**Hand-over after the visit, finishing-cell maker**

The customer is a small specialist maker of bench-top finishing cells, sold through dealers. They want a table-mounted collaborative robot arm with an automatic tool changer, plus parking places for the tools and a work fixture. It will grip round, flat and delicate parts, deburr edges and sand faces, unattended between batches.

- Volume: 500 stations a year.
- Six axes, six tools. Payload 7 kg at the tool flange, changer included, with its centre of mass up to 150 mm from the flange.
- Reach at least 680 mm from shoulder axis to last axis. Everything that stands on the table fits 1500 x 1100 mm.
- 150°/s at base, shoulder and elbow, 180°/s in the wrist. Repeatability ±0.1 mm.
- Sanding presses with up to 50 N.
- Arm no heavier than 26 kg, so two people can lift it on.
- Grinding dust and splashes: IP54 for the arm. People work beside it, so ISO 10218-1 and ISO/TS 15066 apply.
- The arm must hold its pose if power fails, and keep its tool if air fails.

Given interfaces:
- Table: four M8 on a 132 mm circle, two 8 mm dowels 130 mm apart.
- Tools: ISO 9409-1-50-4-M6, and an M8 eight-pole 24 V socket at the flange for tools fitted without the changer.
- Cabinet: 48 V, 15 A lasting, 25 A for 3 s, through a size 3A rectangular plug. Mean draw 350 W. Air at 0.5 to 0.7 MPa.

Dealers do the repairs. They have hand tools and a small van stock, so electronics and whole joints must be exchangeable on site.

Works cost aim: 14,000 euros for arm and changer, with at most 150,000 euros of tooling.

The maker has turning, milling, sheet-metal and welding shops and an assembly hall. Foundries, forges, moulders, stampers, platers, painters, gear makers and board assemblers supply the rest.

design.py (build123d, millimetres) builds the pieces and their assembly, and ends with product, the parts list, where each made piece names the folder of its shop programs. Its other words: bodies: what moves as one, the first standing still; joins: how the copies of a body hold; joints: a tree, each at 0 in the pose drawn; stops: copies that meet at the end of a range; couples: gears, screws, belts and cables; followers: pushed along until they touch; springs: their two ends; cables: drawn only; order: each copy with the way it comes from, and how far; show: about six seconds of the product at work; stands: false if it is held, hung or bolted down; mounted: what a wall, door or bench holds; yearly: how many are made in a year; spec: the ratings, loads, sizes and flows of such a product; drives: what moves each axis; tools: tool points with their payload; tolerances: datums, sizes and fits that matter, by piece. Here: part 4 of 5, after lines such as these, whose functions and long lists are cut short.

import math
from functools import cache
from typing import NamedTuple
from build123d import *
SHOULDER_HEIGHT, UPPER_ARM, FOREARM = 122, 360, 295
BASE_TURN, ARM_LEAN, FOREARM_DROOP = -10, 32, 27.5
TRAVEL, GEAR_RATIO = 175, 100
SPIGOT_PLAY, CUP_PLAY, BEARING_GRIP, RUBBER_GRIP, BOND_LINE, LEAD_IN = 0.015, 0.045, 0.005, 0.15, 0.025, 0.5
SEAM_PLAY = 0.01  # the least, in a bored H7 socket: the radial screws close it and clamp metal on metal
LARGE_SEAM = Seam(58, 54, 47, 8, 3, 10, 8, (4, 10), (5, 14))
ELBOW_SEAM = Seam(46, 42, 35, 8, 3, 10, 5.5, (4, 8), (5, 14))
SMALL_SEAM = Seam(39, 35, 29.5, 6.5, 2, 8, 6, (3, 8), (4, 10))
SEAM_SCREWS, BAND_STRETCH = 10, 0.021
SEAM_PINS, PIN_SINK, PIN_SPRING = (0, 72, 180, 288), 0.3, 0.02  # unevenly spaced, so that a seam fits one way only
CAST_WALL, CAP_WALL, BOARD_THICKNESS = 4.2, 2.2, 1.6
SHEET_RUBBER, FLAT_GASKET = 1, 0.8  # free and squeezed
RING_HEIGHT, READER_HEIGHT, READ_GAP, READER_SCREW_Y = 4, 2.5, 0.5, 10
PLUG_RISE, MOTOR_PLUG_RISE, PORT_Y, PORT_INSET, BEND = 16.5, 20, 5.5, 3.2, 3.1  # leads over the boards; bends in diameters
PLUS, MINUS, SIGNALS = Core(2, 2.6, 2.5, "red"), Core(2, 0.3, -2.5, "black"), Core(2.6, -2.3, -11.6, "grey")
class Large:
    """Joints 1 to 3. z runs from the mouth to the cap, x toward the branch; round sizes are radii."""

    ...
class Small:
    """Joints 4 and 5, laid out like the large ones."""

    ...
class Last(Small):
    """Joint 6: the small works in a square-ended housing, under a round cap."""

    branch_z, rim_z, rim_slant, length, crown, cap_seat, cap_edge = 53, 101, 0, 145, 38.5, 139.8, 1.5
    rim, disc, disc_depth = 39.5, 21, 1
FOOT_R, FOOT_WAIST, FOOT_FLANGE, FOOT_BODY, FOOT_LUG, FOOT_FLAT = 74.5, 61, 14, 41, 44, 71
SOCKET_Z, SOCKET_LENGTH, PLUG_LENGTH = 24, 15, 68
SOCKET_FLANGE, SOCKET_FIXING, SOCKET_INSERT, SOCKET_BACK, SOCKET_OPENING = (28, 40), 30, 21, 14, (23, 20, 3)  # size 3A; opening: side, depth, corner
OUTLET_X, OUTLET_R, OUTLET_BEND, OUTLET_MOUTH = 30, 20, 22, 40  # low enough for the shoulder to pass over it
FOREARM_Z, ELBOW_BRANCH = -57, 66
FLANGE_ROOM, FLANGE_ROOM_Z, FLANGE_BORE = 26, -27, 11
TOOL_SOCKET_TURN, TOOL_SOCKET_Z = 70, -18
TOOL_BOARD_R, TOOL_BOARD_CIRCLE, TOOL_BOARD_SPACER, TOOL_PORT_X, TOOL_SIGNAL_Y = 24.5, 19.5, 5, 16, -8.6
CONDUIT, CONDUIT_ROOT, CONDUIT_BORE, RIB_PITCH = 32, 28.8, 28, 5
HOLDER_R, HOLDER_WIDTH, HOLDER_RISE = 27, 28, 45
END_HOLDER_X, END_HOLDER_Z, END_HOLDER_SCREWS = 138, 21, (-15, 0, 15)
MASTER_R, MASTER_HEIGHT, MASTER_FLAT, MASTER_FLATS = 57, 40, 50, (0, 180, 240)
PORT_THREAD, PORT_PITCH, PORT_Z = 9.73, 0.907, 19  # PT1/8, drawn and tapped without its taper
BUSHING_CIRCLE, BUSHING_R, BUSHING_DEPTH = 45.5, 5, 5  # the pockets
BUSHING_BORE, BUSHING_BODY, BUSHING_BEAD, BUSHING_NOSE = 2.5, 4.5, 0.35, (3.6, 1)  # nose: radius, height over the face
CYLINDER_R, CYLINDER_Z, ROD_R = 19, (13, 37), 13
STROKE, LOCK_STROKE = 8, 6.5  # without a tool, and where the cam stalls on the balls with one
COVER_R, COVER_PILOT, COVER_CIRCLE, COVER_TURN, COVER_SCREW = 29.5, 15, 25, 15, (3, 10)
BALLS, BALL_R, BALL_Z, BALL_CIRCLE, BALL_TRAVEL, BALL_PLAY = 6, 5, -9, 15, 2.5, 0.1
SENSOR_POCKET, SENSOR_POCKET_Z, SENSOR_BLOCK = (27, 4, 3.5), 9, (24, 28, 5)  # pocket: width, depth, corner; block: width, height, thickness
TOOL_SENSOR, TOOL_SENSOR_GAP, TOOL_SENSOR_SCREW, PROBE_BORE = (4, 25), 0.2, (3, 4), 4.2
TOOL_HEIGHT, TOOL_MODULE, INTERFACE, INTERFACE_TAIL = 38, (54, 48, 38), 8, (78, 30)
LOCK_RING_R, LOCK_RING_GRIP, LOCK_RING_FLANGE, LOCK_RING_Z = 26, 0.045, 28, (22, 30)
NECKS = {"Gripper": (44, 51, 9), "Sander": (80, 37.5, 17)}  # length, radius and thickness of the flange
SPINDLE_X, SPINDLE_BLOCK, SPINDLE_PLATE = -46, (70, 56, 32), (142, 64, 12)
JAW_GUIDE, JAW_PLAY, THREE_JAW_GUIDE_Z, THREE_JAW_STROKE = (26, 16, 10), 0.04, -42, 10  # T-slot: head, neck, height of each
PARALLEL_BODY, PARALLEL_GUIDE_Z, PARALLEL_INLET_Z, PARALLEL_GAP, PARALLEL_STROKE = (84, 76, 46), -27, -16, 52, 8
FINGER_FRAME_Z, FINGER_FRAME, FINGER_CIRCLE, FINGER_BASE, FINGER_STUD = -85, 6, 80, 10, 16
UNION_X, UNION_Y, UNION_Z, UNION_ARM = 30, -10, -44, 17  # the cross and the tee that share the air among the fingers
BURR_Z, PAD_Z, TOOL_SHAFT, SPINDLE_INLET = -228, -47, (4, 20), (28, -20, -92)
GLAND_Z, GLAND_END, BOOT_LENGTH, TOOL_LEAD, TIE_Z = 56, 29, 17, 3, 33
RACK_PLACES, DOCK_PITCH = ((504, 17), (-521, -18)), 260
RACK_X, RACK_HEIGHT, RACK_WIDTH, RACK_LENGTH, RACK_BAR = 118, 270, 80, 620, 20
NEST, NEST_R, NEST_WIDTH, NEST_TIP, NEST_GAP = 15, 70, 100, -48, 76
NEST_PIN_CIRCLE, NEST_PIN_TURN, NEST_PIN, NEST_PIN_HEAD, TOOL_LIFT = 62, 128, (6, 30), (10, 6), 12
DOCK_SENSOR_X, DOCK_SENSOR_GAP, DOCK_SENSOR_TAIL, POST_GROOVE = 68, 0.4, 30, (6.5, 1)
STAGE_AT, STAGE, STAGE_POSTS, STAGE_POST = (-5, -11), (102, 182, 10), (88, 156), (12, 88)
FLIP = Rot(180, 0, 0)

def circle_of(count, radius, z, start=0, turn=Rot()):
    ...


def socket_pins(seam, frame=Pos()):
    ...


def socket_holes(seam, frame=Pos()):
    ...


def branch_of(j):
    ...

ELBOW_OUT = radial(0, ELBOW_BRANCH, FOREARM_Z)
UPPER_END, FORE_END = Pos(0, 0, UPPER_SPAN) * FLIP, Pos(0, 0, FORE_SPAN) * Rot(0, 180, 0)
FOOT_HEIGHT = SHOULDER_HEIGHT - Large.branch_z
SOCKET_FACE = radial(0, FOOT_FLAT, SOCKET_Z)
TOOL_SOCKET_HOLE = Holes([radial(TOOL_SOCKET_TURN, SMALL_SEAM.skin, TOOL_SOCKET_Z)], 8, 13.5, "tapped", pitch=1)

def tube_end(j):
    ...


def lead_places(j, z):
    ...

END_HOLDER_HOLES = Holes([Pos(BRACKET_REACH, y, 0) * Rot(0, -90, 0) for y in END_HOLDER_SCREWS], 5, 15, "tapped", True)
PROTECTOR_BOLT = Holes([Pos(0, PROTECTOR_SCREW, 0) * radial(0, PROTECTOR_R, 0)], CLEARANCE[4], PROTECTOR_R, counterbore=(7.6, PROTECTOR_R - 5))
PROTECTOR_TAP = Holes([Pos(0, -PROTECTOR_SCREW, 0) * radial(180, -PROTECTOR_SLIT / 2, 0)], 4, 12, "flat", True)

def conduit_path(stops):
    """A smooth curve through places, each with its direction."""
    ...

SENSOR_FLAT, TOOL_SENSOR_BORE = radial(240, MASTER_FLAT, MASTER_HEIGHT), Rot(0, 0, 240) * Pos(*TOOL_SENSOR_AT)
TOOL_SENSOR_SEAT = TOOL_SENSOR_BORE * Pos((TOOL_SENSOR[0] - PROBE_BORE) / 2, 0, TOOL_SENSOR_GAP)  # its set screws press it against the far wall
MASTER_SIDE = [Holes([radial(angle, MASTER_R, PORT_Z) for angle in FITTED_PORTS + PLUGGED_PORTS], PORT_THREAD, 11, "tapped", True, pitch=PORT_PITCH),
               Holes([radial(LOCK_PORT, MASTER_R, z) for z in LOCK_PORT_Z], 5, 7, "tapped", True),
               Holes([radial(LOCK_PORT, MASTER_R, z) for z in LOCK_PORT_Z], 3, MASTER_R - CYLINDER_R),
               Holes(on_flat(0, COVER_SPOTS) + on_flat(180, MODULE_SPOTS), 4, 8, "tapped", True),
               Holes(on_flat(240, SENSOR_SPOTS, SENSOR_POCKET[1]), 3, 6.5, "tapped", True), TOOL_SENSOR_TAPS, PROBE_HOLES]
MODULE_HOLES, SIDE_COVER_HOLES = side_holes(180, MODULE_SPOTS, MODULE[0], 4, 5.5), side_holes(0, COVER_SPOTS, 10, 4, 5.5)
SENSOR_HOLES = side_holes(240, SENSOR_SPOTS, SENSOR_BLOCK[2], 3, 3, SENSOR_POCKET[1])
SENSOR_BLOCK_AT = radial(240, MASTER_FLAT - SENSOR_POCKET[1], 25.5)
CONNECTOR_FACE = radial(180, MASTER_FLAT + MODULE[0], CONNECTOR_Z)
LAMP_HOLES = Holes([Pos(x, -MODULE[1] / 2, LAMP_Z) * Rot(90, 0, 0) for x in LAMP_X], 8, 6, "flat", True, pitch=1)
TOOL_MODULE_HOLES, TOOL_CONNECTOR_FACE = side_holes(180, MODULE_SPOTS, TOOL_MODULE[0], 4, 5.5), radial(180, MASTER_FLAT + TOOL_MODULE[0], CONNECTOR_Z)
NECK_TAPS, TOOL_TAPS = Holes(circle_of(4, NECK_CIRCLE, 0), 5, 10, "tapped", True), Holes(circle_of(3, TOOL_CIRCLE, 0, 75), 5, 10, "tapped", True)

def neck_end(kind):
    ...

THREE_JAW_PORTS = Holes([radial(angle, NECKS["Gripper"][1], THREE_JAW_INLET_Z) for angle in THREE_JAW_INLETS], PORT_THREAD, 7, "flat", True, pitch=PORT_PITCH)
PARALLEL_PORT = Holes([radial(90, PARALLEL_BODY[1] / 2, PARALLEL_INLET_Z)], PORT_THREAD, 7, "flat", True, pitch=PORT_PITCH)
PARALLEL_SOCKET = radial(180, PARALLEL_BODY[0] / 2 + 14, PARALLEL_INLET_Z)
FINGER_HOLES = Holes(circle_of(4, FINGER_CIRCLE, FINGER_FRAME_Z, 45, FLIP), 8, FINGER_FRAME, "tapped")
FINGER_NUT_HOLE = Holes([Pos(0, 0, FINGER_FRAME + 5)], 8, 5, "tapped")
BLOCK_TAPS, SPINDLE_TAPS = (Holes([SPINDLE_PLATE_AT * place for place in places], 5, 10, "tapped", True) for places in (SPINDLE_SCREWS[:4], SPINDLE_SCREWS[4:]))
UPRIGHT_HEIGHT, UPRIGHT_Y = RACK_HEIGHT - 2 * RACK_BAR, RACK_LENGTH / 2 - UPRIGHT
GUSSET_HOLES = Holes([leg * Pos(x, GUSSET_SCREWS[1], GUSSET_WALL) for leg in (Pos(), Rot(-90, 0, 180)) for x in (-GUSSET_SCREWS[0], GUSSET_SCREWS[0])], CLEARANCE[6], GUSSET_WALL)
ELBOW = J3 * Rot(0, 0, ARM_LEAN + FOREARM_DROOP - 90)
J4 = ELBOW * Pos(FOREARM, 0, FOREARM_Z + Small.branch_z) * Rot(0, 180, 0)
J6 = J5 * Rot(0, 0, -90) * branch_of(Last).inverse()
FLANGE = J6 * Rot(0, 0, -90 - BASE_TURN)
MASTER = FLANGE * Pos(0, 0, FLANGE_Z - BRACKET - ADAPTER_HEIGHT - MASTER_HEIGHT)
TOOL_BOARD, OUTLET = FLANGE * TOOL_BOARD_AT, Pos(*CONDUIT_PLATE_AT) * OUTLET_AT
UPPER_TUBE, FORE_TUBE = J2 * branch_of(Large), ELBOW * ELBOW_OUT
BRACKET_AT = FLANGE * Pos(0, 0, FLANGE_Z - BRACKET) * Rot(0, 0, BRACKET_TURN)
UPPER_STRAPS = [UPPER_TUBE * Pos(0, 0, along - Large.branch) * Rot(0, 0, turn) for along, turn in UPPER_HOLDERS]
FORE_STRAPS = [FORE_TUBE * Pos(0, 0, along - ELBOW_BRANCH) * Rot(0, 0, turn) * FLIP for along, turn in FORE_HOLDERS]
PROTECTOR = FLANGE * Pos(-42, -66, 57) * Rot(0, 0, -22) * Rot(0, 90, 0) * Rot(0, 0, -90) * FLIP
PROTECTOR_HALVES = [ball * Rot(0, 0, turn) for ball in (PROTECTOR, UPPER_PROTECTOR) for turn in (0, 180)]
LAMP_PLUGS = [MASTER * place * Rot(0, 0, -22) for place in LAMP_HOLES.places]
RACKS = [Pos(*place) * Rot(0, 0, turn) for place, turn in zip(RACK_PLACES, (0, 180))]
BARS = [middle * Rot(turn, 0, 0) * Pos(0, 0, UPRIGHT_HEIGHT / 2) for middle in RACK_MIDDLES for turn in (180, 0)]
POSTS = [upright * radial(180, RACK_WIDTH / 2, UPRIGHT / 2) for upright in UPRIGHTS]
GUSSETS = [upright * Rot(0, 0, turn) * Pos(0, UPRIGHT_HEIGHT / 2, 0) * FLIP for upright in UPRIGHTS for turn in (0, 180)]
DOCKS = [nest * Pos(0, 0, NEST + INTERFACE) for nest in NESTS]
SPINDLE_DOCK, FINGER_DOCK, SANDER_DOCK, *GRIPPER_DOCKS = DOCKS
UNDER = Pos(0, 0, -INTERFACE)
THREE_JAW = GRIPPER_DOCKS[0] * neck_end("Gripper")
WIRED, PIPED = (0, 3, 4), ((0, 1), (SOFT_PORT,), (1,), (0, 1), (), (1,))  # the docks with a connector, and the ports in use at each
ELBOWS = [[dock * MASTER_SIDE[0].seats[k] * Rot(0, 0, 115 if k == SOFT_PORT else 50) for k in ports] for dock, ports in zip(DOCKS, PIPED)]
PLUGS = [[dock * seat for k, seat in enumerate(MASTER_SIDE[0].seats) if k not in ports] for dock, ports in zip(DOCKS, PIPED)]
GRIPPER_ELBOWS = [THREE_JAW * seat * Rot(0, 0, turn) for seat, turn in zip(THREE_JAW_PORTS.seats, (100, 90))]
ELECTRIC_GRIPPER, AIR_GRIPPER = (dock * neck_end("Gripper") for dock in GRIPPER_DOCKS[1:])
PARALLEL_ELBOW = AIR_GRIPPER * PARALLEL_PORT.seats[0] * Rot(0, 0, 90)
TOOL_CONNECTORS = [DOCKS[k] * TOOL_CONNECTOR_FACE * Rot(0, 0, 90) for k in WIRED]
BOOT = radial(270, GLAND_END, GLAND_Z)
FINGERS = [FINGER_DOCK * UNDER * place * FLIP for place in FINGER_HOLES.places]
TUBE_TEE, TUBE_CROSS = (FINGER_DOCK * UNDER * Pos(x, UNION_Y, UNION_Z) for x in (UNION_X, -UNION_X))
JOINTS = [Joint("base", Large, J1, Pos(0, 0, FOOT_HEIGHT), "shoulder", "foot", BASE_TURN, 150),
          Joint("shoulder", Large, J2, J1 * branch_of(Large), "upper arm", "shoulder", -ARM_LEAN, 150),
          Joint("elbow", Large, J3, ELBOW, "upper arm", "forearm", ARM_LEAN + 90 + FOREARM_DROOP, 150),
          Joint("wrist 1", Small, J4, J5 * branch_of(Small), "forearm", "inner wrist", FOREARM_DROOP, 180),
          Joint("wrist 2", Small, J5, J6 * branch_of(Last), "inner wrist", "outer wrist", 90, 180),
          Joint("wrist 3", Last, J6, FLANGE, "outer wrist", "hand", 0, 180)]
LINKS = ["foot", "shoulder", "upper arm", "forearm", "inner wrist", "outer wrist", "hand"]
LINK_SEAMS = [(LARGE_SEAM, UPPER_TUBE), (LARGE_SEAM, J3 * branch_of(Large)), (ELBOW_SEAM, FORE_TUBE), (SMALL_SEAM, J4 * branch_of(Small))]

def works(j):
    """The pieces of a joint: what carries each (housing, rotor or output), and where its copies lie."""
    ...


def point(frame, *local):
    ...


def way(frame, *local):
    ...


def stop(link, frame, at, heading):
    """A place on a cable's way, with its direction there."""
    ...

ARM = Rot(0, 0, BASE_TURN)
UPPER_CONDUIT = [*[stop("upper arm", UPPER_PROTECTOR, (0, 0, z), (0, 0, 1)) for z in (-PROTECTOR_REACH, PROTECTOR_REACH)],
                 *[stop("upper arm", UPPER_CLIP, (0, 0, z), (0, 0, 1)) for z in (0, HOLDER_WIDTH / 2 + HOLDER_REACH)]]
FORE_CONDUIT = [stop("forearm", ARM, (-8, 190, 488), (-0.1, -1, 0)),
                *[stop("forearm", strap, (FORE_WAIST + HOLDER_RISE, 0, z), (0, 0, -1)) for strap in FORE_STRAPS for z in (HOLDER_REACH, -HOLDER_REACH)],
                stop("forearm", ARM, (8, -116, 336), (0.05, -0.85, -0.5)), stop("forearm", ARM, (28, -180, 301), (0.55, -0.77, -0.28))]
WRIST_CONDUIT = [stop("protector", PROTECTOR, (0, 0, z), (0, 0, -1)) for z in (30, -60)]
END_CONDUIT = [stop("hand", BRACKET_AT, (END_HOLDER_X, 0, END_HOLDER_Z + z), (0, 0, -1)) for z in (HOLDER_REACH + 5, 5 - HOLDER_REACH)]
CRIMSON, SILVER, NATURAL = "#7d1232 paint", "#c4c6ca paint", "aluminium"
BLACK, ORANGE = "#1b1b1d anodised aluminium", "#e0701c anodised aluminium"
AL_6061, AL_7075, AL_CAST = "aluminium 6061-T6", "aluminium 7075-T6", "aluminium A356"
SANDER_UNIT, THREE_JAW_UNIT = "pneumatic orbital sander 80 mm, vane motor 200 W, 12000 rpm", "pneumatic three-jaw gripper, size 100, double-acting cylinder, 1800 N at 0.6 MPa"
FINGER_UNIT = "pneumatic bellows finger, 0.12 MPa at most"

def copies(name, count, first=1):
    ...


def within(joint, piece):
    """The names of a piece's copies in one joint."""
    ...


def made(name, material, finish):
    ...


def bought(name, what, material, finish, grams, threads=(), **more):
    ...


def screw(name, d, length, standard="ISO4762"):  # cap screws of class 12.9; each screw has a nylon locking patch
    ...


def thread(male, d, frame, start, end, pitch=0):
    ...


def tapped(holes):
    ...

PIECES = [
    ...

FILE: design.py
    bought("End conduit holder", f"hinged conduit clip {CONDUIT} mm on a block", "PA6", "black plastic", 70, tapped(END_HOLDER_HOLES)),
    *[bought(f"{where} conduit", f"corrugated conduit {CONDUIT} mm, {where.lower()} length", "PA6", "black plastic", grams, flexible=True) for where, grams in (("Upper arm", 19), ("Forearm", 60), ("Wrist", 14), ("End", 6))],
    bought("Conduit protector", f"half of a ball protector for {CONDUIT} mm conduit", "PA6", "black plastic", 20, tapped(PROTECTOR_TAP)), screw("Protector screw", 4, 16),
    made("Conduit bracket", "structural steel S355", "zinc steel"), screw("Holder screw", 5, 16),
    made("Adapter", AL_6061, BLACK), made("Master body", AL_7075, ORANGE), made("Cylinder cover", AL_6061, NATURAL),
    made("Piston", "bearing steel 100Cr6", "steel"), made("Ball collar", "alloy steel 42CrMo4", "blackened steel"), made("Ball retainer", "bearing steel 100Cr6", "blackened steel"),
    made("Locating pin", "stainless steel 420", "stainless steel"), made("Lock spring", "spring steel", "steel"),
    screw("Adapter screw", 6, 20), screw("Master screw", 5, 45), screw("Collar screw", 4, 12), screw("Retainer screw", 2.5, 8), screw("Module screw", 4, 12), screw("Sensor screw", 3, 8),
    {"Dowel": {"bought": "ISO2338 6x16"}, "Lock ball": {"bought": "BALL 10"}},
    screw("Cover screw", *COVER_SCREW, "ISO10642"), screw("Tool sensor screw", *TOOL_SENSOR_SCREW, "ISO4026"),
    *[{f"{where} O-ring": {"bought": f"ORING {bore}x2", "material": "rubber NBR"}} for where, bore in (("Cover", 39), ("Piston", 34.5), ("Rod", 25.5))],
    bought("Air bushing", f"air port sealing bushing {2 * BUSHING_R} x {2 * BUSHING_BORE:g}", "rubber NBR", "black rubber", 0.3),
    bought("Air fitting", "push-in fitting PT1/8 for 6 mm tube", "brass", "#3a9be0 plastic", 5, [thread(True, PORT_THREAD, Pos(), 0, -5, PORT_PITCH)]),
    bought("Lock fitting", "push-in fitting M5 for 4 mm tube", "brass", "#3a9be0 plastic", 3, [thread(True, 5, Pos(), 0, -5)]),
    bought("Elbow fitting", "push-in elbow PT1/8 for 6 mm tube", "PBT", "#2a2c48 plastic", 7, [thread(True, PORT_THREAD, Pos(), 0, -5, PORT_PITCH)]),
    *[bought(name, "hexagon socket plug PT1/8", "brass", "nickel", 4, [thread(True, PORT_THREAD, Pos(), 0, -6, PORT_PITCH)]) for name in ("Port plug", "Tool port plug")],
    bought("Signal module", "tool changer signal module, 19 spring contacts, 24 V 3 A", "PA6", "black plastic", 170, [thread(True, 26, CONNECTOR_FACE, 8, 16, 1.5), *tapped(LAMP_HOLES)]),
    bought("Tool module", "tool-side signal module, 19 contact pads, 24 V 3 A", "PA6", "black plastic", 130, [thread(True, 26, TOOL_CONNECTOR_FACE, 8, 16, 1.5)]),
    *[bought(name, "angled round connector, 19 poles", "aluminium", "nickel", 95, [thread(False, 26, Pos(), 8, 16, 1.5)]) for name in ("Round connector", "Tool connector")],
    bought("Dust cap", "screw cap for a round receptacle", "PP", "#2f8fdc plastic", 4, [thread(False, 26, Pos(), 8, 16, 1.5)]),
    bought("Sensor plug", "angled M8 sensor plug with lamp", "PC", "#c9d49a plastic", 5, [thread(True, 8, Pos(), 0, -5, 1)]),
    bought("Sensor block", "lock and unlock sensor block, two back-biased Hall probes, 24 V", "PA6", "black plastic", 12),
    bought("Tool sensor", "inductive proximity sensor 4 x 25, smooth barrel, flush, 0.8 mm on all metals, 24 V, with lead", "stainless steel", "stainless steel", 2),
    *[bought(name, "dust cover for a module face", "PC", "#d98a9c plastic", 14) for name in ("Side cover", "Tool side cover")],
    made("Tool plate", AL_7075, ORANGE), made("Lock ring", "bearing steel 100Cr6", "steel"), bought("Pin bush", "hardened press-in bush DIN 179 A 8 x 10", "steel", "steel", 5),
    *[made(name, AL_6061, BLACK) for name in ("Interface plate", "Gripper neck", "Sander neck", "Spindle block", "Spindle plate", "Conduit plate")],
    *[made(name, AL_6061, NATURAL) for name in ("Rack bar", "Upright", "Rack post", "Nest", "Fixture plate", "Fixture foot", "Stage")],
    *[screw(f"{where} screw", 6, 20) for where in ("Bar", "Post", "Gusset", "Nest")], *[screw(f"{where} screw", 5, 16) for where in ("Interface", "Gripper", "Fixture")],
    screw("Tool plate screw", 5, 40), screw("Tool module screw", 4, 12), screw("Sander screw", 5, 25), screw("Spindle screw", 5, 20), {"Stage pin": {"bought": "ISO2338 6x16"}},
    bought("Nest pin", f"headed press-in locating pin {NEST_PIN[0]} x {NEST_PIN[1]}", "stainless steel", "stainless steel", 10),
    bought("Gusset", "die-cast corner bracket 60 x 60", "aluminium", "aluminium", 125),
    bought("Stage post", "round standoff 12 x 88, M5 male-female", "stainless steel", "stainless steel", 76, [thread(True, 5, Pos(), 0, -9), thread(False, 5, Pos(0, 0, STAGE_POST[1]), 0, -14)]),
    bought("Rest pin", "shouldered locating pin 7 on 11 x 19, M5", "stainless steel", "stainless steel", 17, [thread(True, 5, Pos(), 0, -9)]),
    *[bought(f"Spindle {part}", "radially compliant pneumatic deburring spindle with burr, vane motor 340 W, 25000 rpm", material, finish, grams, tapped(SPINDLE_TAPS) * (part == "housing"))
      for part, material, finish, grams in (("housing", "aluminium", BLACK, 620), ("jacket", "aluminium", "#d98a1e anodised aluminium", 90), ("motor", "steel", "steel", 350), ("burr", "steel", "steel", 30))],
    bought("Finger frame", "four-arm frame of a soft gripper", "aluminium", "aluminium", 380, tapped(NECK_TAPS) + tapped(FINGER_HOLES)),
    bought("Soft finger", FINGER_UNIT, "silicone", "#1c2a86 rubber", 20),
    bought("Finger base", FINGER_UNIT, "PA6", "black plastic", 10, [thread(True, 8, Pos(), 0, FINGER_STUD)]),
    bought("Finger nut", "plate nut M8 with four locking screws", "steel", "blackened steel", 14, tapped(FINGER_NUT_HOLE)),
    bought("Tube cross", "push-in reducing cross, 6 mm tube to three of 4 mm", "PBT", "light grey plastic", 7), bought("Tube tee", "push-in tee for 4 mm tube", "PBT", "light grey plastic", 5),
    bought("Cable boot", "adhesive-lined shrink boot 13 mm", "rubber EPDM", "#8e1424 rubber", 2), bought("Cable tie", "cable tie 3.6 x 150", "PA6", "white plastic", 1, flexible=True),
    bought("Dock sensor", "inductive proximity sensor M8, flush, 2 mm on steel, 24 V, with lock nut and lead", "brass", "nickel", 18, [thread(True, 8, Pos(), 0, NEST - DOCK_SENSOR_GAP, 1)]),
    bought("Sander", SANDER_UNIT, "aluminium", "#d2552a paint", 420, tapped(TOOL_TAPS)), bought("Sander pad", SANDER_UNIT, "PA6", "#a8101e plastic", 90),
    bought("Three-jaw gripper", THREE_JAW_UNIT, "aluminium", "#b5a67c anodised aluminium", 1050, tapped(TOOL_TAPS) + tapped(THREE_JAW_PORTS)),
    bought("Gripper jaw", THREE_JAW_UNIT, "steel", "blackened steel", 200), bought("Gripper bracket", THREE_JAW_UNIT, "PA6", "black plastic", 5),
    *[piece for name, what, ports in (("Electric gripper", "electric parallel gripper, size 80, servo motor 24 V 1 A", []),
                                      ("Parallel gripper", "pneumatic parallel gripper, size 80, single-acting cylinder, closed by its spring", tapped(PARALLEL_PORT)))
      for piece in (bought(name, what, "aluminium", BLACK, 560, tapped(TOOL_TAPS) + ports), bought(f"{name} jaw", what, "aluminium", "aluminium", 70))],
    bought("Flat workpiece", "aluminium block 60 x 130 x 10", "aluminium", "aluminium", 210, prop=True),
    bought("Cast workpiece", "die-cast crankcase cover", "aluminium", "aluminium", 900, prop=True)]

BODIES = {link: [] for link in LINKS}
BODIES["upper arm"] += ["Upper arm tube-1", *copies("Upper arm screw", 2 * SEAM_SCREWS), *copies("Upper arm pin", 2 * len(SEAM_PINS)),
                        *copies("Upper arm band", 2), *[f"Upper arm {piece}-1" for piece in ("strap", "band clamp", "conduit holder", "conduit")],
                        *copies("Conduit protector", 2, 3), *copies("Protector screw", 2, 3)]  # this ball sways with the loop below the holder
BODIES["forearm"] += ["Forearm conduit-1", "Elbow casting-1", "Elbow band-1", "Forearm tube-1", "Forearm band-1", *copies("Elbow screw", SEAM_SCREWS), *copies("Forearm screw", SEAM_SCREWS),
                      *copies("Elbow pin", len(SEAM_PINS)), *copies("Forearm pin", len(SEAM_PINS)),
                      *[copy for piece in ("strap", "band clamp", "conduit holder") for copy in copies(f"Forearm {piece}", 2)]]
BODIES["outer wrist"] += ["Cap disc-1"]
BODIES["protector"] = [*copies("Conduit protector", 2), *copies("Protector screw", 2), "Wrist conduit-1"]
HAND = {"Tool flange": 1, "Flange plug": 1, "Tool socket": 1, "Tool board": 1, "Tool board spacer": 3, "Tool board screw": 3,
        "End conduit": 1, "Conduit bracket": 1, "End conduit holder": 1, "Holder screw": 3, "Adapter": 1, "Adapter screw": 4, "Dowel": 2,
        "Master body": 1, "Master screw": 6, "Cylinder cover": 1, "Cover screw": 4, "Cover O-ring": 1, "Rod O-ring": 1, "Lock spring": 1, "Ball collar": 1, "Collar screw": 6,
        "Ball retainer": 1, "Retainer screw": BALLS, "Locating pin": 2, "Air bushing": 8, "Air fitting": 4, "Port plug": 4, "Lock fitting": 2,
        "Signal module": 1, "Side cover": 1, "Module screw": 6, "Round connector": 1, "Sensor plug": 3, "Sensor block": 1, "Sensor screw": 4,
        "Tool sensor": 1, "Tool sensor screw": 2}
BODIES["hand"] += [copy for piece, count in HAND.items() for copy in copies(piece, count)]
BODIES["piston"] = ["Piston-1", "Piston O-ring-1"]
BODIES |= {f"ball {k + 1}": [ball] for k, ball in enumerate(copies("Lock ball", BALLS))}

JOINS = [["Cap disc-1", "Last cap-1", "glue"], *[[spacer, "Tool board-1", "solder"] for spacer in copies("Tool board spacer", 3)],
         *[[pin, f"{tube} tube-1", "press"] for link, tube, seams in (("Upper arm", "Upper arm", 2), ("Elbow", "Forearm", 1), ("Forearm", "Forearm", 1))
           for pin in copies(f"{link} pin", seams * len(SEAM_PINS))],
         *[[f"Cable boot-{k}", f"Tool connector-{k}", "glue"] for k in (1, 2, 3)], ["Cable tie-1", "Tool connector-2", "tie"],
         ["Base plug-1", "Base socket-1", "press"],  # pushed on by hand and held by the socket's lever
         *[[dowel, "Adapter-1", "press"] for dowel in copies("Dowel", 2)],  # dowels are driven in, m6 in H7
         *[[copy, "Master body-1", "press"] for copy in copies("Locating pin", 2) + copies("Air bushing", 8)],
         *[[f"{link} {first}-{k}", f"{link} {second}-{1 if second == 'tube' else k}", "clamp"] for link, k in (("Upper arm", 1), ("Forearm", 1), ("Forearm", 2))
           for first, second in (("strap", "tube"), ("band clamp", "strap"), ("band clamp", "conduit holder"))],
         *[[holder, "Forearm conduit-1", "clamp"] for holder in copies("Forearm conduit holder", 2)],
         *[[half, "Wrist conduit-1", "clamp"] for half in copies("Conduit protector", 2)], ["End conduit holder-1", "End conduit-1", "clamp"],
         *[[copy, "Upper arm conduit-1", "clamp"] for copy in ["Upper arm conduit holder-1", *copies("Conduit protector", 2, 3)]],
         *[[pin, "Stage-1", "press"] for pin in copies("Stage pin", 2)], ["Flange plug-1", "Tool flange-1", "press"],
         *[[bush, f"Tool plate-{k // 2 + 1}", "press"] for k, bush in enumerate(copies("Pin bush", 12))],
         *[join for k in range(1, 7) for join in ([f"Lock ring-{k}", f"Tool plate-{k}", "press"], *[[pin, f"Nest-{k}", "press"] for pin in copies("Nest pin", 2, 2 * k - 1)])],
         *[[f"Interface plate-{k}", f"Nest-{k}", "rests"] for k in range(2, 7)],
         ["Flat workpiece-1", "Stage-1", "rests"], *[["Cast workpiece-1", pin, "rests"] for pin in copies("Rest pin", 3)]]
AXES, COUPLES, DRIVES = [], [], []

for joint, inner_link, outer_link in zip(JOINTS, LINKS, LINKS[1:]):
    own = {piece: within(joint, piece) for piece in [*works(joint.size), "housing", "cap", "gasket", "cap pillar"]}
    rotor = f"{joint.name} rotor"
    carriers = {"housing": joint.housing_link, "output": joint.output_link, "rotor": rotor}
    for piece, names in own.items():
        BODIES.setdefault(carriers[works(joint.size).get(piece, ["housing"])[0]], []).extend(names)
    # The brake's hub sits on two flats, between their ends and the encoder ring; its lining floats on the hub
    # The tube bearing's inner ring is a push fit, so that the encoder plate comes off with its bearing
    JOINS += [[copy, own[seat][0], how] for piece, seat, how in (
        ("stator", "motor cup", "glue"), ("rotor", "motor shaft", "glue"), ("seam pin", "output flange", "press"), ("motor encoder ring", "motor shaft", "press"),
        ("cable tube", "output flange", "press"), ("output encoder ring", "cable tube", "press"), ("shaft seal", "motor cup", "press"),
        ("tube seal", "wave generator", "press"), ("shaft bearing inner ring", "motor shaft", "press"), ("tube bearing inner ring", "cable tube", "press"),
        ("tube bearing outer ring", "encoder plate", "press"), ("lead bush", "end shield", "press"),
        ("harness grip", "drive board", "press"), ("thermal pad", "encoder plate", "glue"), ("gasket", "housing", "glue")) for copy in own[piece]]
    JOINS += [[copy, own[seat][0], "press"] for copy, seat in zip(own["shaft bearing outer ring"] + own["grommet"], ("motor cup", "end shield", "output flange", "cable tube"))]
    line = {"type": "hinge", "at": point(joint.frame, 0, 0, sum(joint.size.bearing_z) / 2), "axis": way(joint.frame)}
    # The controller ends the range, sooner where the arm would meet itself or the conduit runs out; there is no hard stop
    AXES += [{"name": joint.name, "on": inner_link, "moves": outer_link, "range": [-TRAVEL - joint.angle, TRAVEL - joint.angle], **line},
             {"name": rotor, "on": joint.housing_link, "moves": rotor, **line}]
    COUPLES.append({"follows": rotor, "drive": joint.name, "ratio": GEAR_RATIO if joint.housing_link == outer_link else -GEAR_RATIO,
                    "between": own["wave generator"] + own["flexspline"], "unit": True})
    rated, peak = (140, 204) if joint.size is Large else (24, 54)
    DRIVES.append({"joint": joint.name, "by": own["stator"] + own["rotor"], "rated": rated, "peak": peak, "speed": joint.speed, "brake": True})

AXES.append({"name": "lock", "type": "slide", "on": "hand", "moves": "piston", "at": point(MASTER, 0, 0, CYLINDER_Z[0]), "axis": way(MASTER, 0, 0, -1), "range": [0, STROKE]})
AXES += [{"name": f"ball {k + 1}", "type": "slide", "on": "hand", "moves": f"ball {k + 1}", "at": point(MASTER * place), "axis": way(MASTER * place, 1, 0, 0), "range": [0, BALL_TRAVEL]}
         for k, place in enumerate(circle_of(BALLS, BALL_CIRCLE, BALL_Z))]
# The protector has no hinge on the wrist: it hangs on the conduit and sways with it
AXES.append({"name": "protector", "type": "hinge", "on": "outer wrist", "moves": "protector", "at": point(PROTECTOR), "axis": way(PROTECTOR), "slack": True})
DRIVES.append({"joint": "lock", "by": ["Master body-1", "Piston-1"], "rated": 560, "peak": 790, "speed": 50})  # 38 bore at 0.5 and 0.7 MPa
AXES.append({"name": "spindle lift", "type": "slide", "on": "foot", "moves": "spindle", "at": point(SPINDLE_DOCK), "axis": [0, 0, 1], "range": [0, TOOL_LIFT], "lifts_off": True})

# One piston or motor moves all the jaws of a gripper; each is listed with its share of the force
for gripper, jaw, frame, count, guide_z, stroke, force in (("Three-jaw gripper", "Gripper jaw", THREE_JAW, 3, THREE_JAW_GUIDE_Z, THREE_JAW_STROKE, 600),
                                                           ("Electric gripper", "Electric gripper jaw", ELECTRIC_GRIPPER, 2, PARALLEL_GUIDE_Z, PARALLEL_STROKE, 100),
                                                           ("Parallel gripper", "Parallel gripper jaw", AIR_GRIPPER, 2, PARALLEL_GUIDE_Z, PARALLEL_STROKE, 75)):
    for k, turn in enumerate(circle_of(count, 0, guide_z - JAW_GUIDE[2] / 2), 1):
        name = f"{jaw.lower()} {k}"
        BODIES[name] = [f"{jaw}-{k}"]
        AXES.append({"name": name, "type": "slide", "on": "foot", "moves": name, "at": point(frame * turn, 30, 0, 0), "axis": way(frame * turn, 1, 0, 0), "range": [0, stroke]})
        DRIVES.append({"joint": name, "by": [f"{gripper}-1", *BODIES[name]], "rated": force, "peak": force, "speed": 50})
for name, on, motor, rotor, frame, torque, rpm in (("burr", "spindle", "Spindle motor-1", "Spindle burr-1", SPINDLE_DOCK * UNDER * Pos(0, 0, BURR_Z), 0.13, 25000),
                                                   ("pad", "foot", "Sander-1", "Sander pad-1", SANDER_DOCK * neck_end("Sander") * Pos(0, 0, PAD_Z), 0.16, 12000)):
    BODIES[name] = [rotor]
    AXES.append({"name": name, "type": "hinge", "on": on, "moves": name, "at": point(frame, 0, 0, TOOL_SHAFT[1] / 2), "axis": way(frame)})
    DRIVES.append({"joint": name, "by": [motor, rotor], "rated": torque, "peak": 2 * torque, "speed": 6 * rpm})


# ---------------------------------------------------------------- Cables


def run(link, frame, corners, radius):
    """Points and directions along straight runs that are joined by bends."""
    corners = [Vector(*corner) for corner in corners]
    ways = [(b - a).normalized() for a, b in zip(corners, corners[1:])]
    stops = [(corners[0], ways[0])]
    for corner, before, after in zip(corners[1:], ways, ways[1:]):
        half = math.radians(before.get_angle(after)) / 2
        leg, sag = radius * math.tan(half), radius / math.cos(half) - radius
        stops += [(corner - before * leg, before), (corner + (after - before).normalized() * sag, before + after), (corner + after * leg, after)]
    stops.append((corners[-1], ways[-1]))
    kept = stops[:1] + [b for a, b in zip(stops, stops[1:]) if (b[0] - a[0]).length > 0.3]
    return [[link, point(frame, *at), way(frame, *heading)] for at, heading in kept]


def backward(points):
    return [[link, at, [-v for v in heading]] for link, at, heading in reversed(points)]


def arch(j, socket, to, rise=PLUG_RISE):
    """Corners from an upright socket on a drive board, up through its plug and across."""
    top = j.board_z + BOARD_THICKNESS
    return [(*socket, top), (*socket, top + rise), (*to, top + rise)]


def through_tube(joint, core, turn=0):
    """From the board over to the axis, and out through the cable tube, in which the strands twist."""
    j = joint.size
    corners = [*arch(j, (-j.socket_x, core.socket_y), (0, core.y)), (0, core.y, tube_end(j))]
    return [*run(joint.housing_link, joint.frame, corners, BEND * core.d), stop(joint.output_link, joint.output * Rot(0, 0, turn), (0, core.y, -1), (0, 0, -1))]


def through_branch(joint, core):
    """From the board over its edge, down beside the motor and out through the branch."""
    j = joint.size
    corners = [*arch(j, (j.socket_x, core.socket_y), (j.board_edge + 6, core.y)), (j.cable_way, core.y, j.branch_z), (j.branch - 6, core.y, j.branch_z)]
    return run(joint.housing_link, joint.frame, corners, BEND * core.d)


def joint_leads(joint):
    """The motor's three leads, the brake's and those of the two readers, each round the board's edge to its socket on top."""
    j, leads = joint.size, []
    edge, d, (x, middle), port = j.board_edge, j.motor_lead, j.motor_socket, j.board_edge - PORT_INSET
    for k, hole in enumerate(lead_places(j, 0), -1):
        y, out, level = middle + k * j.motor_pitch, edge + (11 if j is Large else 2), j.board_z + BOARD_THICKNESS + d / 2
        plug = [(out, y, level), (x, y, level)] if j is Large else arch(j, (x, y), (out, y), MOTOR_PLUG_RISE)[::-1]
        leads.append((d, "orange rubber", [point(hole, 0, 0, j.stator_z[1]), point(hole, 0, 0, j.shield_z + 2 * d), (out, y, j.plate_z[0] - 3), *plug]))
    y, z = j.brake_y, j.shield_z + 3
    leads.append((1.5, "blue rubber", [(math.sqrt(j.brake**2 - y**2), y, z), (edge + 6.5, y, z), *arch(j, (port, y), (edge + 6.5, y), 13)[::-1]]))
    for y, z in ((PORT_Y, j.plate_z[0] - READER_HEIGHT / 2), (-PORT_Y, j.plate_z[1] + READER_HEIGHT / 2)):
        leads.append((0.8, "grey rubber", [(edge, y, z), (edge + 3, y, z), *arch(j, (port, y), (edge + 3, y), 9)[::-1]]))
    return [{"d": d, "finish": finish, "through": run(joint.housing_link, joint.frame, corners, BEND * d)} for d, finish, corners in leads]


def harness(core):
    """One strand of the seven sections, from the base socket from board to board."""
    base, shoulder, elbow, first, second, third = JOINTS
    y, insert = core.y, FOOT_FLAT + FLAT_GASKET - SOCKET_BACK
    landing = [stop("hand", TOOL_BOARD, (0, TOOL_SIGNAL_Y if core is SIGNALS else core.socket_y, BOARD_THICKNESS), (0, 0, -1))]
    sections = [run("foot", Pos(), [(insert, y, SOCKET_Z), (0, y, SOCKET_Z), (0, y, FOOT_HEIGHT - 6)], 18) + backward(through_tube(base, core)),
                through_branch(base, core) + backward(through_tube(shoulder, core)),
                through_branch(shoulder, core) + backward(through_branch(elbow, core)),
                through_tube(elbow, core) + run("forearm", ELBOW, [(0, y, -10), (0, y, FOREARM_Z), (ELBOW_BRANCH, y, FOREARM_Z)], 35) + backward(through_branch(first, core)),
                through_tube(first, core) + backward(through_branch(second, core)),
                through_tube(second, core) + backward(through_branch(third, core)),
                through_tube(third, core, TOOL_SOCKET_TURN) + landing]
    return [{"d": core.d, "finish": f"{core.colour} rubber", "through": points} for points in sections]


def tool_socket_lead():
    """The flat lead of the M8 socket, to its plug on the tool board."""
    z, x = TOOL_SOCKET_Z - FLANGE_ROOM_Z - TOOL_BOARD_SPACER, TOOL_PORT_X + 7
    corners = [(FLANGE_ROOM + 1, 0, z), (x, 0, z), (x, 0, z + 7), (TOOL_PORT_X, 0, z + 7), (TOOL_PORT_X, 0, BOARD_THICKNESS)]
    return {"d": 1, "finish": "grey rubber", "through": run("hand", TOOL_BOARD, corners, BEND)}


def conduit():
    """The loops from the table to the forearm, and from there through the corrugated lengths to the changer.
    740 from the outlet to the upper arm's holder let the base turn to all six docks with bends of three diameters."""

    def inside(stops):
        path = conduit_path(stops)
        count = round(path.length / 20)
        return [stop(stops[0][0], Pos(), path @ (k / count), path % (k / count)) for k in range(count + 1)]

    end = BRACKET_AT * Pos(END_HOLDER_X, 0, END_HOLDER_Z)
    rear = [*[stop("foot", OUTLET, (-x, 0, OUTLET_BEND), (-1, 0, 0)) for x in (OUTLET_BEND, OUTLET_MOUTH)],
            stop("foot", Pos(), (38, 342, 26), (-0.05, 0.9, 0.45)), stop("foot", Pos(), (22, 386, 86), (-0.35, 0, 0.95)),
            stop("foot", Pos(), (-11, 305, 158), (-0.2, -0.9, 0.4)), stop("shoulder", Pos(), (-35, 153, 209), (0.25, -1, 0.1)),
            stop("shoulder", Pos(), (15, 103, 205), (0.9, -0.2, -0.15)), UPPER_CONDUIT[0]]
    elbow = [UPPER_CONDUIT[-1], stop("upper arm", ARM, (84, 228, 326), (-0.3, 0.7, 0.6)), stop("forearm", ARM, (32, 282, 420), (-0.45, 0, 0.9)), FORE_CONDUIT[0]]
    front = [*inside(FORE_CONDUIT), *inside(WRIST_CONDUIT), stop("hand", end, (-22, -36, 82), (0.65, 0.75, 0)), *END_CONDUIT]
    return [{"d": d, "finish": "#101012 plastic", "through": stops} for d, stops in ((CONDUIT - 1, rear), (CONDUIT - 1, elbow), (CONDUIT_BORE - 0.3, front))]

def tool_lines():
    """Air tubes and leads from the tool plates down to their tools."""

    def line(link, d, finish, start, frame, *stops):
        return {"d": d, "finish": finish, "through": [stop(link, *start), *[stop(link, frame, *on) for on in stops]]}

    def tube(elbow, *way_down, link="foot"):
        return line(link, 6, "#e4e2de plastic", (elbow, (12, 0, 10), (1, 0, 0)), *way_down)

    def lead(k, *stops, link="foot"):
        boot = TOOL_CONNECTORS[k] * BOOT
        return line(link, TOOL_LEAD, "black rubber", (boot, (0, 0, 0), (0, 0, 1)), DOCKS[WIRED[k]], (point(DOCKS[WIRED[k]].inverse() * boot, 0, 0, BOOT_LENGTH), (0, 0, -1)), *stops)

    def finger_tube(finger, union, side):
        stops = [stop("foot", union, (0, side * y, 0), (0, side, 0)) for y in (0, UNION_ARM)]
        return {"d": 4, "finish": "#e4e2de plastic", "through": [*stops, stop("foot", finger, (0, 0, FINGER_STUD), (0, 0, -1))]}

    hank = [((-160, 11, -38), (0, 1, 0)), ((-160, 22, -27), (0.1, 0, 1)), ((-150, 17, -6), (0.6, -0.6, 0.5)), ((-135, 2, 0), (1, -0.3, 0)), ((-112, 0, -3), (1, 0, -0.2)),
            ((-102, 0, -14), (0, 0, -1)), ((-113, 0, -25), (-1, 0, 0)), ((-125, 0, -14), (-0.3, 0, 1)), ((-137, -1, -4), (-1, -0.3, 0)), ((-160, -24, -4), (-1, -0.3, 0)),
            ((-184, -20, -16), (0, 0, -1)), ((-168, -16, -28), (1, 0.1, 0)), ((-140, -8, -28), (1, 0.2, -0.1))]
    return [*[tube(elbow, inlet, (bow, (0.1, -1, 0)), ((12, 0, 10), (-1, 0, 0))) for elbow, inlet, bow in zip(ELBOWS[3], GRIPPER_ELBOWS, ((80, 28, 10), (86, 42, 6)))],
            tube(ELBOWS[5][0], PARALLEL_ELBOW, ((34, 58, 48), (0.6, -0.8, 0)), ((52, 22, 28), (0, -0.8, -0.6)), ((22, 0, 10), (-1, 0, 0)), ((12, 0, 10), (-1, 0, 0))),
            tube(ELBOWS[2][0], SANDER_DOCK, ((-30, 88, -55), (0, 0, -1)), ((0, 37, -119), (0, -1, 0))),
            tube(ELBOWS[1][0], TUBE_CROSS, ((-10, 77, 80), (-1, 0, -0.25)), ((-62, 40, 36), (0, -0.7, -0.7)), ((-UNION_ARM, 0, 0), (1, 0, 0)), ((0, 0, 0), (1, 0, 0))),
            line("foot", 4, "#e4e2de plastic", (TUBE_CROSS, (0, 0, 0), (1, 0, 0)), TUBE_TEE, ((0, 0, 0), (1, 0, 0))),
            *[finger_tube(*ends) for ends in zip(FINGERS, (TUBE_TEE, TUBE_CROSS, TUBE_CROSS, TUBE_TEE), (1, 1, -1, -1))],
            tube(ELBOWS[0][0], SPINDLE_DOCK, ((8, 92, -28), (0, 0, -1)), ((22, 30, -66), (0.1, -1, -0.1)), (point(UNDER, *SPINDLE_INLET), (0, 0, -1)), link="spindle"),
            tube(ELBOWS[0][1], SPINDLE_DOCK, ((-22, 90, -34), (0, 0, -1)), ((0, 9.5, -66), (0, -1, 0)), link="spindle"),
            lead(0, ((-140, 0, -45), (1, 0, 0)), ((SPINDLE_X - SPINDLE_PLATE[2], 0, -45), (1, 0, 0)), link="spindle"),
            lead(1, *hank, ((-100, 0, -36), (1, 0, -0.5)), ((-NECKS["Gripper"][1], 0, -70), (1, 0, -0.7))),
            lead(2, ((-130, 0, -62), (1, 0, -0.5)), (point(neck_end("Gripper") * PARALLEL_SOCKET), (1, 0, 0)))]


def dock_leads():
    """From the sensors along each rack's top bar, and down behind its front post through the table to the cabinet."""
    x, tail, leads = RACK_X - RACK_WIDTH / 2 - TOOL_LEAD / 2, RACK_HEIGHT - DOCK_SENSOR_TAIL, []
    for rack, front in zip(RACKS, (-1, 1)):
        for k in range(3):
            y, down, lane = front * (1 - k) * DOCK_PITCH, front * (UPRIGHT_Y - 4.5 - 3.5 * k), RACK_HEIGHT - RACK_BAR + 4 * k
            along = [(x, y + 24 * front, tail - 12), (x, y + 24 * front, lane), (x, down, lane)] if k else [(x, down, tail - 12)]
            corners = [(DOCK_SENSOR_X, y, tail), (DOCK_SENSOR_X, y, tail - 12), *along, (x, down, 0)]
            leads.append({"d": TOOL_LEAD, "finish": "black rubber", "through": run("foot", rack, corners, BEND * TOOL_LEAD)})
    return leads


def changer_lines():
    """Air tubes and the signal cable from the conduit's end, and the three sensor leads."""
    end, lines = BRACKET_AT * Pos(END_HOLDER_X, 0, END_HOLDER_Z - HOLDER_WIDTH / 2), []
    for k, seat in enumerate(MASTER_SIDE[0].seats[:4] + MASTER_SIDE[1].seats):
        start = end * Rot(0, 0, 240 - 60 * k) * Pos(8, 0, 0)
        lines.append({"d": 6 if k < 4 else 4, "finish": "#e4e2de plastic", "through": [
            stop("hand", start, (0, 0, 0), (0, 0, -1)), stop("hand", MASTER * seat, (0, -7 - 3 * k, 36), (0, 0.6 + 0.3 * k, -1)), stop("hand", MASTER * seat, (0, 0, 2), (0, 0, -1))]})
    lines.append({"d": 7, "finish": "black rubber", "through": [
        stop("hand", end, (0, 0, 0), (0, 0, -1)), stop("hand", MASTER, (70, 78, 36), (-1, 0.1, 0.15)), stop("hand", MASTER, (-60, 72, 42), (-1, 0, -0.05)),
        stop("hand", MASTER, (-138, 66, 28), (-1, -0.2, -0.25)), stop("hand", MASTER * CONNECTOR_FACE, (0, -GLAND_END, GLAND_Z), (0, 1, 0))]})
    probes = [[stop("hand", MASTER * SENSOR_BLOCK_AT, (-SENSOR_BLOCK[1] / 2, y, SENSOR_BLOCK[2] / 2), (1, 0, 0))] for y in (3, -3)]
    tool_sensor = [stop("hand", MASTER * TOOL_SENSOR_SEAT, at, heading)
                   for at, heading in (((2, -22, MASTER_HEIGHT + 13), (-0.2, 1, 0)), ((0, 0, MASTER_HEIGHT - 2), (0, 0, -1)), ((0, 0, TOOL_SENSOR[1]), (0, 0, -1)))]
    for plug, colour, stops in zip(LAMP_PLUGS, ("grey", "black", "black"), (tool_sensor, *probes)):
        lines.append({"d": 2.5, "finish": f"{colour} rubber", "through": [stop("hand", plug, (0, 24, 11), (0, 1, 0)), *stops]})
    return lines


# ---------------------------------------------------------------- Order of assembly


def put(names, frame, travel=40):
    """A step that brings copies in along -z of a frame."""
    return {"put": [names] if isinstance(names, str) else names, "from": way(frame), "travel": travel}


def one_by_one(names, frame, places, travel=20):
    return [put(name, frame * place, travel) for name, place in zip(names, places)]


def wrapped(*names):  # straps are wrapped on; seam bands are stretched over, and band clamps opened and shut
    return [{"put": [name], "in_place": "wound"} for name in names]


def joint_steps(joint):
    """A joint is built on the bench: motor and gear as a cartridge, then housing, output, encoders, board and cap pillars."""

    def step(frame, *pieces):
        return put([name for piece in pieces for name in ([f"@{joint.name} {piece[1:]}"] if piece[0] == "@" else within(joint, piece))], frame, joint.size.length)

    def group(name, *steps):
        return {"group": f"{joint.name} {name}", "steps": list(steps)}

    rear, front = joint.frame, joint.frame * FLIP
    bearings = [put(list(rings), rear, joint.size.length) for rings in zip(within(joint, "shaft bearing outer ring"), within(joint, "shaft bearing inner ring"))]
    # Anaerobic sealant closes the gear's grease room: on its faces to motor cup and output flange, and on the output screws' threads
    return [group("shield", step(front, "end shield"), step(front, "shim")),
            group("cartridge", step(rear, "motor cup"), step(front, "shaft seal"), bearings[0], step(rear, "stator"), step(front, "motor shaft"), step(rear, "rotor"),
                  bearings[1], step(rear, "@shield"), *[put(bush, rear) for bush in within(joint, "lead bush")],
                  step(rear, "motor pillar"), step(rear, "brake", "brake disc"), step(rear, "brake screw"),
                  step(rear, "motor encoder ring"), step(front, "wave generator"), step(front, "wave generator screw"), step(front, "tube seal"),
                  step(front, "circular spline", "flexspline", "crossed roller outer ring", "crossed roller inner ring")),
            group("output", step(rear, "output flange"), step(rear, "cable tube"), put(within(joint, "grommet")[0], front)),
            group("readers", step(rear, "motor encoder reader"), step(rear, "encoder plate"), step(rear, "output encoder reader"), step(rear, "reader screw"),
                  step(rear, "tube bearing outer ring", "tube bearing inner ring")),
            group("joint", step(rear, "housing"), step(front, "@cartridge"), step(front, "gear screw"), step(front, "@output"), step(front, "output screw"),
                  step(rear, "@readers"), step(rear, "plate screw"), step(rear, "output encoder ring"), put(within(joint, "grommet")[1], rear),
                  step(rear, "board pillar", "thermal pad"), *[step(rear, piece) for piece in ("drive board", "cap pillar")])]


def seam_steps(seam, frame, name, k=0):
    """Pins first, which clock the seam and carry its torque; then screws and band. To part the seam, the pins are pushed on through."""
    pins, screws = (copies(f"{name} {piece}", count, k * count + 1) for piece, count in (("pin", len(SEAM_PINS)), ("screw", SEAM_SCREWS)))
    return one_by_one(pins + screws, frame, socket_pins(seam).places + socket_holes(seam).seats) + wrapped(f"{name} band-{k + 1}")


def arm_steps():
    def glide_ring(joint):
        return put(within(joint, "glide ring"), joint.frame)

    def close(joint):
        return seam_steps(joint.size.seam, joint.output, f"{joint.size.name} seam", JOINTS.index(joint) % 3)

    def onto(joint, name, *steps):
        """The next link takes the glide ring on its lip, and goes onto the joint's output."""
        return [{"group": f"{joint.name} link", "steps": [{"put": [name]}, *steps, glide_ring(joint)]}, put(f"@{joint.name} link", joint.frame * FLIP), *close(joint)]

    base, shoulder, elbow, first, second, third = JOINTS
    tool_board = {"group": "tool board", "steps": [{"put": ["Tool board-1"]}, put(copies("Tool board spacer", 3), FLANGE * FLIP)]}
    return [{"put": ["Foot-1"]}, put("Socket gasket-1", SOCKET_FACE), put("Base socket-1", SOCKET_FACE), put(copies("Socket screw", 2), SOCKET_FACE),
            put("Foot gasket-1", FLIP), put("Foot cover-1", FLIP), put(copies("Foot cover screw", 4), FLIP),
            *[step for joint in JOINTS for step in joint_steps(joint)],
            glide_ring(base), put("@base joint", base.frame), *close(base), glide_ring(shoulder), put("@shoulder joint", shoulder.frame), *close(shoulder), *cap_steps(base),
            put("Upper arm tube-1", UPPER_TUBE), *seam_steps(*LINK_SEAMS[0], "Upper arm"), *holder_steps("Upper arm", UPPER_STRAPS),
            put("@elbow joint", UPPER_TUBE), *seam_steps(*LINK_SEAMS[1], "Upper arm", 1), *onto(elbow, "Elbow casting-1"),
            put("Forearm tube-1", FORE_TUBE), *seam_steps(*LINK_SEAMS[2], "Elbow"), put("@wrist 1 joint", FORE_TUBE), *seam_steps(*LINK_SEAMS[3], "Forearm"),
            *onto(first, "@wrist 2 joint"), *onto(second, "@wrist 3 joint"), tool_board,
            *onto(third, "Tool flange-1", put("Tool socket-1", FLANGE * TOOL_SOCKET_HOLE.places[0]), put("@tool board", FLANGE), put(copies("Tool board screw", 3), FLANGE)),
            put("Flange plug-1", FLANGE * FLIP), *cap_steps(*JOINTS[1:]), put("Cap disc-1", J6), *holder_steps("Forearm", FORE_STRAPS)]


def changer_steps():
    below = MASTER * FLIP
    master = [{"put": ["Master body-1"]}, put(copies("Locating pin", 2), below), put(copies("Air bushing", 8), below), put("Rod O-ring-1", below),
              put("Ball collar-1", below), put(copies("Collar screw", 6), below), put("@piston", MASTER, 60), put(copies("Lock ball", BALLS), below),
              put("Ball retainer-1", below), put(copies("Retainer screw", BALLS), below), put("Lock spring-1", MASTER), put("Cover O-ring-1", MASTER),
              put("Cylinder cover-1", MASTER), put(copies("Cover screw", 4), MASTER), put("Tool sensor-1", MASTER, 50), put(copies("Tool sensor screw", 2), MASTER * SENSOR_FLAT),
              *one_by_one(copies("Air fitting", 4) + copies("Port plug", 4) + copies("Lock fitting", 2), MASTER, MASTER_SIDE[0].places + MASTER_SIDE[1].places),
              put("Sensor block-1", MASTER * SENSOR_HOLES.places[0]), put(copies("Sensor screw", 4), MASTER * SENSOR_HOLES.places[0]),
              put("Signal module-1", MASTER * CONNECTOR_FACE), put(copies("Module screw", 4), MASTER * CONNECTOR_FACE, 80),
              put("Side cover-1", MASTER * SIDE_COVER_HOLES.places[0]), put(copies("Module screw", 2, 5), MASTER * SIDE_COVER_HOLES.places[0]),
              put(copies("Sensor plug", 3), LAMP_PLUGS[0]), put("Round connector-1", MASTER * CONNECTOR_FACE)]
    holder = BRACKET_AT * END_HOLDER_HOLES.places[0]
    return [{"group": "bracket", "steps": [{"put": ["Conduit bracket-1"]}, put("End conduit holder-1", holder * FLIP), put(copies("Holder screw", 3), holder)]},
            {"group": "adapter", "steps": [{"put": ["Adapter-1"]}, put("Dowel-1", MASTER), put("Dowel-2", below), put("@bracket", MASTER)]},
            put("@adapter", below), put(copies("Adapter screw", 4), below),
            {"group": "piston", "steps": [{"put": ["Piston-1"]}, put("Piston O-ring-1", MASTER)]},
            {"group": "master", "steps": master}, put("@master", below), put(copies("Master screw", 6), below, 70)]


def cap_steps(*joints):
    return [put(within(joint, piece), joint.frame, 40 if joint.size is Small else 60) for joint in joints for piece in ("harness grip", "gasket", "cap", "cap screw")]


def holder_steps(link, straps):
    return [step for k, strap in enumerate(straps, 1)
            for step in (*wrapped(f"{link} strap-{k}", f"{link} band clamp-{k}"), put(f"{link} conduit holder-{k}", strap * Rot(0, 90, 0), 80))]


def conduit_steps():
    def ball(first):
        halves = [half * PROTECTOR_BOLT.places[0] for half in PROTECTOR_HALVES[first - 1:first + 1]]
        return one_by_one(copies("Conduit protector", 2, first) + copies("Protector screw", 2, first), Pos(), 2 * halves, 40)

    laid = [{"put": [f"{where} conduit-1"], "in_place": "threaded"} for where in ("Upper arm", "Forearm", "End")]  # one hose, laid into the opened clips
    return [put("Conduit plate-1", Pos(), 10), put("Conduit outlet-1", Pos(), 10), put(copies("Outlet screw", 4), Pos(), 50),
            *laid, *ball(3), {"group": "protector", "steps": [{"put": ["Wrist conduit-1"]}, *ball(1)]}, put("@protector", Pos())]


def rack_steps(k):
    """A rack is screwed together on the bench, then stood on the table."""
    (foot, top), ends, steps = BARS[2 * k:2 * k + 2], (2 * k, 2 * k + 1), [{"put": [f"Rack bar-{2 * k + 1}"]}]
    steps += [put(copies("Upright", 2, 2 * k + 1), top), put(copies("Bar screw", 4, 8 * k + 1), foot), put(f"Rack bar-{2 * k + 2}", top), put(copies("Bar screw", 4, 8 * k + 5), top)]
    for n in ends:
        steps += [put(f"Rack post-{n + 1}", POSTS[n]), put(copies("Post screw", 2, 2 * n + 1), POSTS[n])]
    for n in range(4 * k, 4 * k + 4):
        steps += [put(f"Gusset-{n + 1}", top * Rot(0, 90, 0), RACK_WIDTH), *[put(copies("Gusset screw", 2, 4 * n + leg + 1), GUSSETS[n] * GUSSET_HOLES.places[leg], 90) for leg in (0, 2)]]
    steps += [put(copies(piece, count, count * k + 1), top) for piece, count in (("Nest", 3), ("Nest screw", 12))]
    steps += [put(copies("Nest pin", 6, 6 * k + 1), foot), put(copies("Dock sensor", 3, 3 * k + 1), foot)]
    return [{"group": f"rack {k + 1}", "steps": steps}, put(f"@rack {k + 1}", top)]


def tool_steps(k):
    """A tool is built on its block, frame or neck, then takes the interface plate and the tool plate on top."""
    dock, n = DOCKS[k], k + 1
    below, module, cover = dock * FLIP, dock * TOOL_CONNECTOR_FACE, dock * SIDE_COVER_HOLES.places[0]
    carrier = ["Spindle block-1", "Finger frame-1", "Sander neck-1", *copies("Gripper neck", 3)][k]
    tool = [[put("Spindle plate-1", module), put(copies("Spindle screw", 4), module),
             put(["Spindle housing-1", "Spindle jacket-1", "Spindle motor-1", "Spindle burr-1"], cover), put(copies("Spindle screw", 4, 5), module)],
            [*[put([f"Soft finger-{m}", f"Finger base-{m}"], below) for m in range(1, 5)], put(copies("Finger nut", 4), dock), put("Tube cross-1", module), put("Tube tee-1", cover)],
            [put(["Sander-1", "Sander pad-1"], below), put(copies("Sander screw", 3), dock)],
            [put(["Three-jaw gripper-1", *copies("Gripper jaw", 3), *copies("Gripper bracket", 2)], below), put(copies("Gripper screw", 3), dock),
             *one_by_one(copies("Elbow fitting", 2, len(sum(ELBOWS, [])) + 1)[::-1], Pos(), GRIPPER_ELBOWS[::-1])],
            [put(["Electric gripper-1", *copies("Electric gripper jaw", 2)], below), put(copies("Gripper screw", 3, 4), dock)],
            [put(["Parallel gripper-1", *copies("Parallel gripper jaw", 2)], below), put(copies("Gripper screw", 3, 7), dock),
             put(f"Elbow fitting-{len(sum(ELBOWS, [])) + 3}", PARALLEL_ELBOW)]][k]
    wired = sum(other <= k for other in WIRED)
    return [{"put": [carrier]}, *tool, put(f"Interface plate-{n}", dock), put(copies("Interface screw", 4, 4 * k + 1), dock),
            put(f"@tool plate {n}", dock), put(copies("Tool plate screw", 4, 4 * k + 1), dock, 50),
            put(f"Tool module-{n}", module), put(copies("Tool module screw", 4, 6 * k + 1), module, 80),
            put(f"Tool side cover-{n}", cover), put(copies("Tool module screw", 2, 6 * k + 5), cover),
            *([put(f"Tool connector-{wired}", module), put(f"Cable boot-{wired}", below)] if k in WIRED else [put(f"Dust cap-{n - wired}", module)]),
            *one_by_one(copies("Tool port plug", 8, len(sum(PLUGS[:k], [])) + 1), Pos(), PLUGS[k]),
            *one_by_one(copies("Elbow fitting", 2, len(sum(ELBOWS[:k], [])) + 1), Pos(), ELBOWS[k])]


def station_steps():
    steps = [*rack_steps(0), *rack_steps(1)]
    for k in range(len(DOCKS)):
        steps += [{"group": f"tool plate {k + 1}", "steps": [{"put": [f"Tool plate-{k + 1}"]}, put(f"Lock ring-{k + 1}", FLIP), put(copies("Pin bush", 2, 2 * k + 1), Pos())]},
                  {"group": f"tool {k + 1}", "steps": tool_steps(k)}, {"put": [f"@tool {k + 1}"], "path": [[0, 0, 17], [-150 * way(DOCKS[k], 1, 0, 0)[0], 0, 0]]}]
    fixture = [copies("Fixture foot", 2), "Fixture plate-1", copies("Fixture screw", 4), copies("Rest pin", 6), copies("Stage post", 4), "Stage-1",
               copies("Fixture screw", 4, 5), copies("Stage pin", 2), "Flat workpiece-1", "Cast workpiece-1"]
    return steps + [{"put": ["Cable tie-1"], "in_place": "tied"}] + [put(names, Pos(), 20) for names in fixture]


# ---------------------------------------------------------------- A tool change

BODIES["spindle"] = ["Tool plate-1", "Lock ring-1", *copies("Pin bush", 2), *[name for step in tool_steps(0) for name in step["put"] if name[0] != "@" and name not in BODIES["burr"]]]


def over(dock, height):
    """The angles that hold the master square over a tool plate."""
    goal, hand, wrist = (dock * Pos(0, 0, TOOL_HEIGHT + height)).position, (ARM.inverse() * MASTER).position, (ARM.inverse() * J4).position
    out = math.sqrt(goal.X**2 + goal.Y**2 - hand.X**2)
    base = math.degrees(math.atan2(goal.X, -goal.Y) - math.atan2(hand.X, out)) - BASE_TURN
    forward, up = out + hand.Y - wrist.Y, goal.Z - hand.Z + wrist.Z - SHOULDER_HEIGHT
    fold = math.acos((forward**2 + up**2 - UPPER_ARM**2 - FOREARM**2) / (2 * UPPER_ARM * FOREARM))
    lean = math.atan2(forward, up) - math.atan2(FOREARM * math.sin(fold), UPPER_ARM + FOREARM * math.cos(fold))
    shoulder, elbow = math.degrees(lean) - JOINTS[1].angle, math.degrees(fold) - JOINTS[2].angle
    return {"base": base, "shoulder": shoulder, "elbow": elbow, "wrist 1": shoulder + elbow, "wrist 2": 0, "wrist 3": -base}


def tool_change():
    """The arm docks on the spindle, locks, draws it up its pins, runs it, parks it again and swings home."""

    def straight(*heights, loaded=False):
        return [{"move": over(SPINDLE_DOCK, height) | {"spindle lift": height * loaded}, "seconds": 0.15, "steady": True} for height in heights]

    raised = {"shoulder": 20, "elbow": -45, "wrist 1": -25}
    return [{"move": raised, "seconds": 0.8}, {"move": over(SPINDLE_DOCK, 70), "seconds": 1.2}, *straight(30, 10, 5, 0),
            {"move": {"lock": LOCK_STROKE}, "seconds": 0.3}, *straight(TOOL_LIFT / 2, TOOL_LIFT, loaded=True), {"move": {"burr": 1440}, "seconds": 0.6, "steady": True},
            *straight(TOOL_LIFT / 2, 0, loaded=True), {"move": {"lock": 0}, "seconds": 0.3}, *straight(5, 10, 30, 70),
            {"move": raised | {"base": -60, "wrist 2": -50, "wrist 3": 20}, "seconds": 1.5},
            {"move": raised | {"base": 0, "wrist 2": 0, "wrist 3": 0}, "seconds": 0.8},
            {"move": {"shoulder": 0, "elbow": 0, "wrist 1": 0}, "seconds": 0.8}]


def close_fits():
    """The sizes that are held closer than their process usually does."""

    def size(band, radius, z, frame=Pos()):
        return {"at": point(frame, radius, 0, z), "size": band}

    def socket(seam, frame=Pos()):
        return size("H7", seam.socket, 0.5, frame)

    def spigot(seam, frame=Pos()):
        return size("h6", seam.socket - SEAM_PLAY, 0.5, frame)

    fits = {"Foot": [socket(LARGE_SEAM, Pos(0, 0, FOOT_HEIGHT))], "Elbow casting": [socket(LARGE_SEAM), socket(ELBOW_SEAM, ELBOW_OUT)], "Tool flange": [socket(SMALL_SEAM)],
            "Upper arm tube": [spigot(LARGE_SEAM), spigot(LARGE_SEAM, UPPER_END)], "Forearm tube": [spigot(ELBOW_SEAM), spigot(SMALL_SEAM, FORE_END)],
            "Tool plate": [size("H7", LOCK_RING_R, TOOL_HEIGHT - 4)]}
    fits |= {f"{j.__name__} housing": [socket(j.seam, branch_of(j))] for j in (Large, Small, Last)}
    for j in (Large, Small):
        seats = zip(("motor cup", "end shield", "encoder plate"), (j.shaft_bearing, j.shaft_bearing, j.tube_bearing), (*j.shaft_bearing_z, j.plate_z[1] - 2))
        fits |= {f"{j.name} {piece}": [size("JS7", bearing[1] / 2 - BEARING_GRIP, z + 2)] for piece, bearing, z in seats} | {f"{j.name} output flange": [spigot(j.seam)]}
    return {name: {"features": features} for name, features in fits.items()}


product = {
    "name": "Six-axis collaborative robot arm with tool changer",
    "yearly": 500,
    "pieces": {name: entry for piece in PIECES for name, entry in piece.items()},
    "bodies": BODIES,
    "joins": JOINS,
    "joints": AXES,
    "couples": COUPLES,
    "drives": DRIVES,
    "stops": [{"joint": "lock", "at": 0, "between": ["Piston-1", "Cylinder cover-1"]}, {"joint": "lock", "at": STROKE, "between": ["Piston-1", "Master body-1"]}],
    # No spring returns the balls: the lock ring's cone pushes them in as the master lifts
    "followers": [{"joint": f"ball {k}", "between": [f"Lock ball-{k}", "Piston-1"], "toward": -1} for k in range(1, BALLS + 1)],
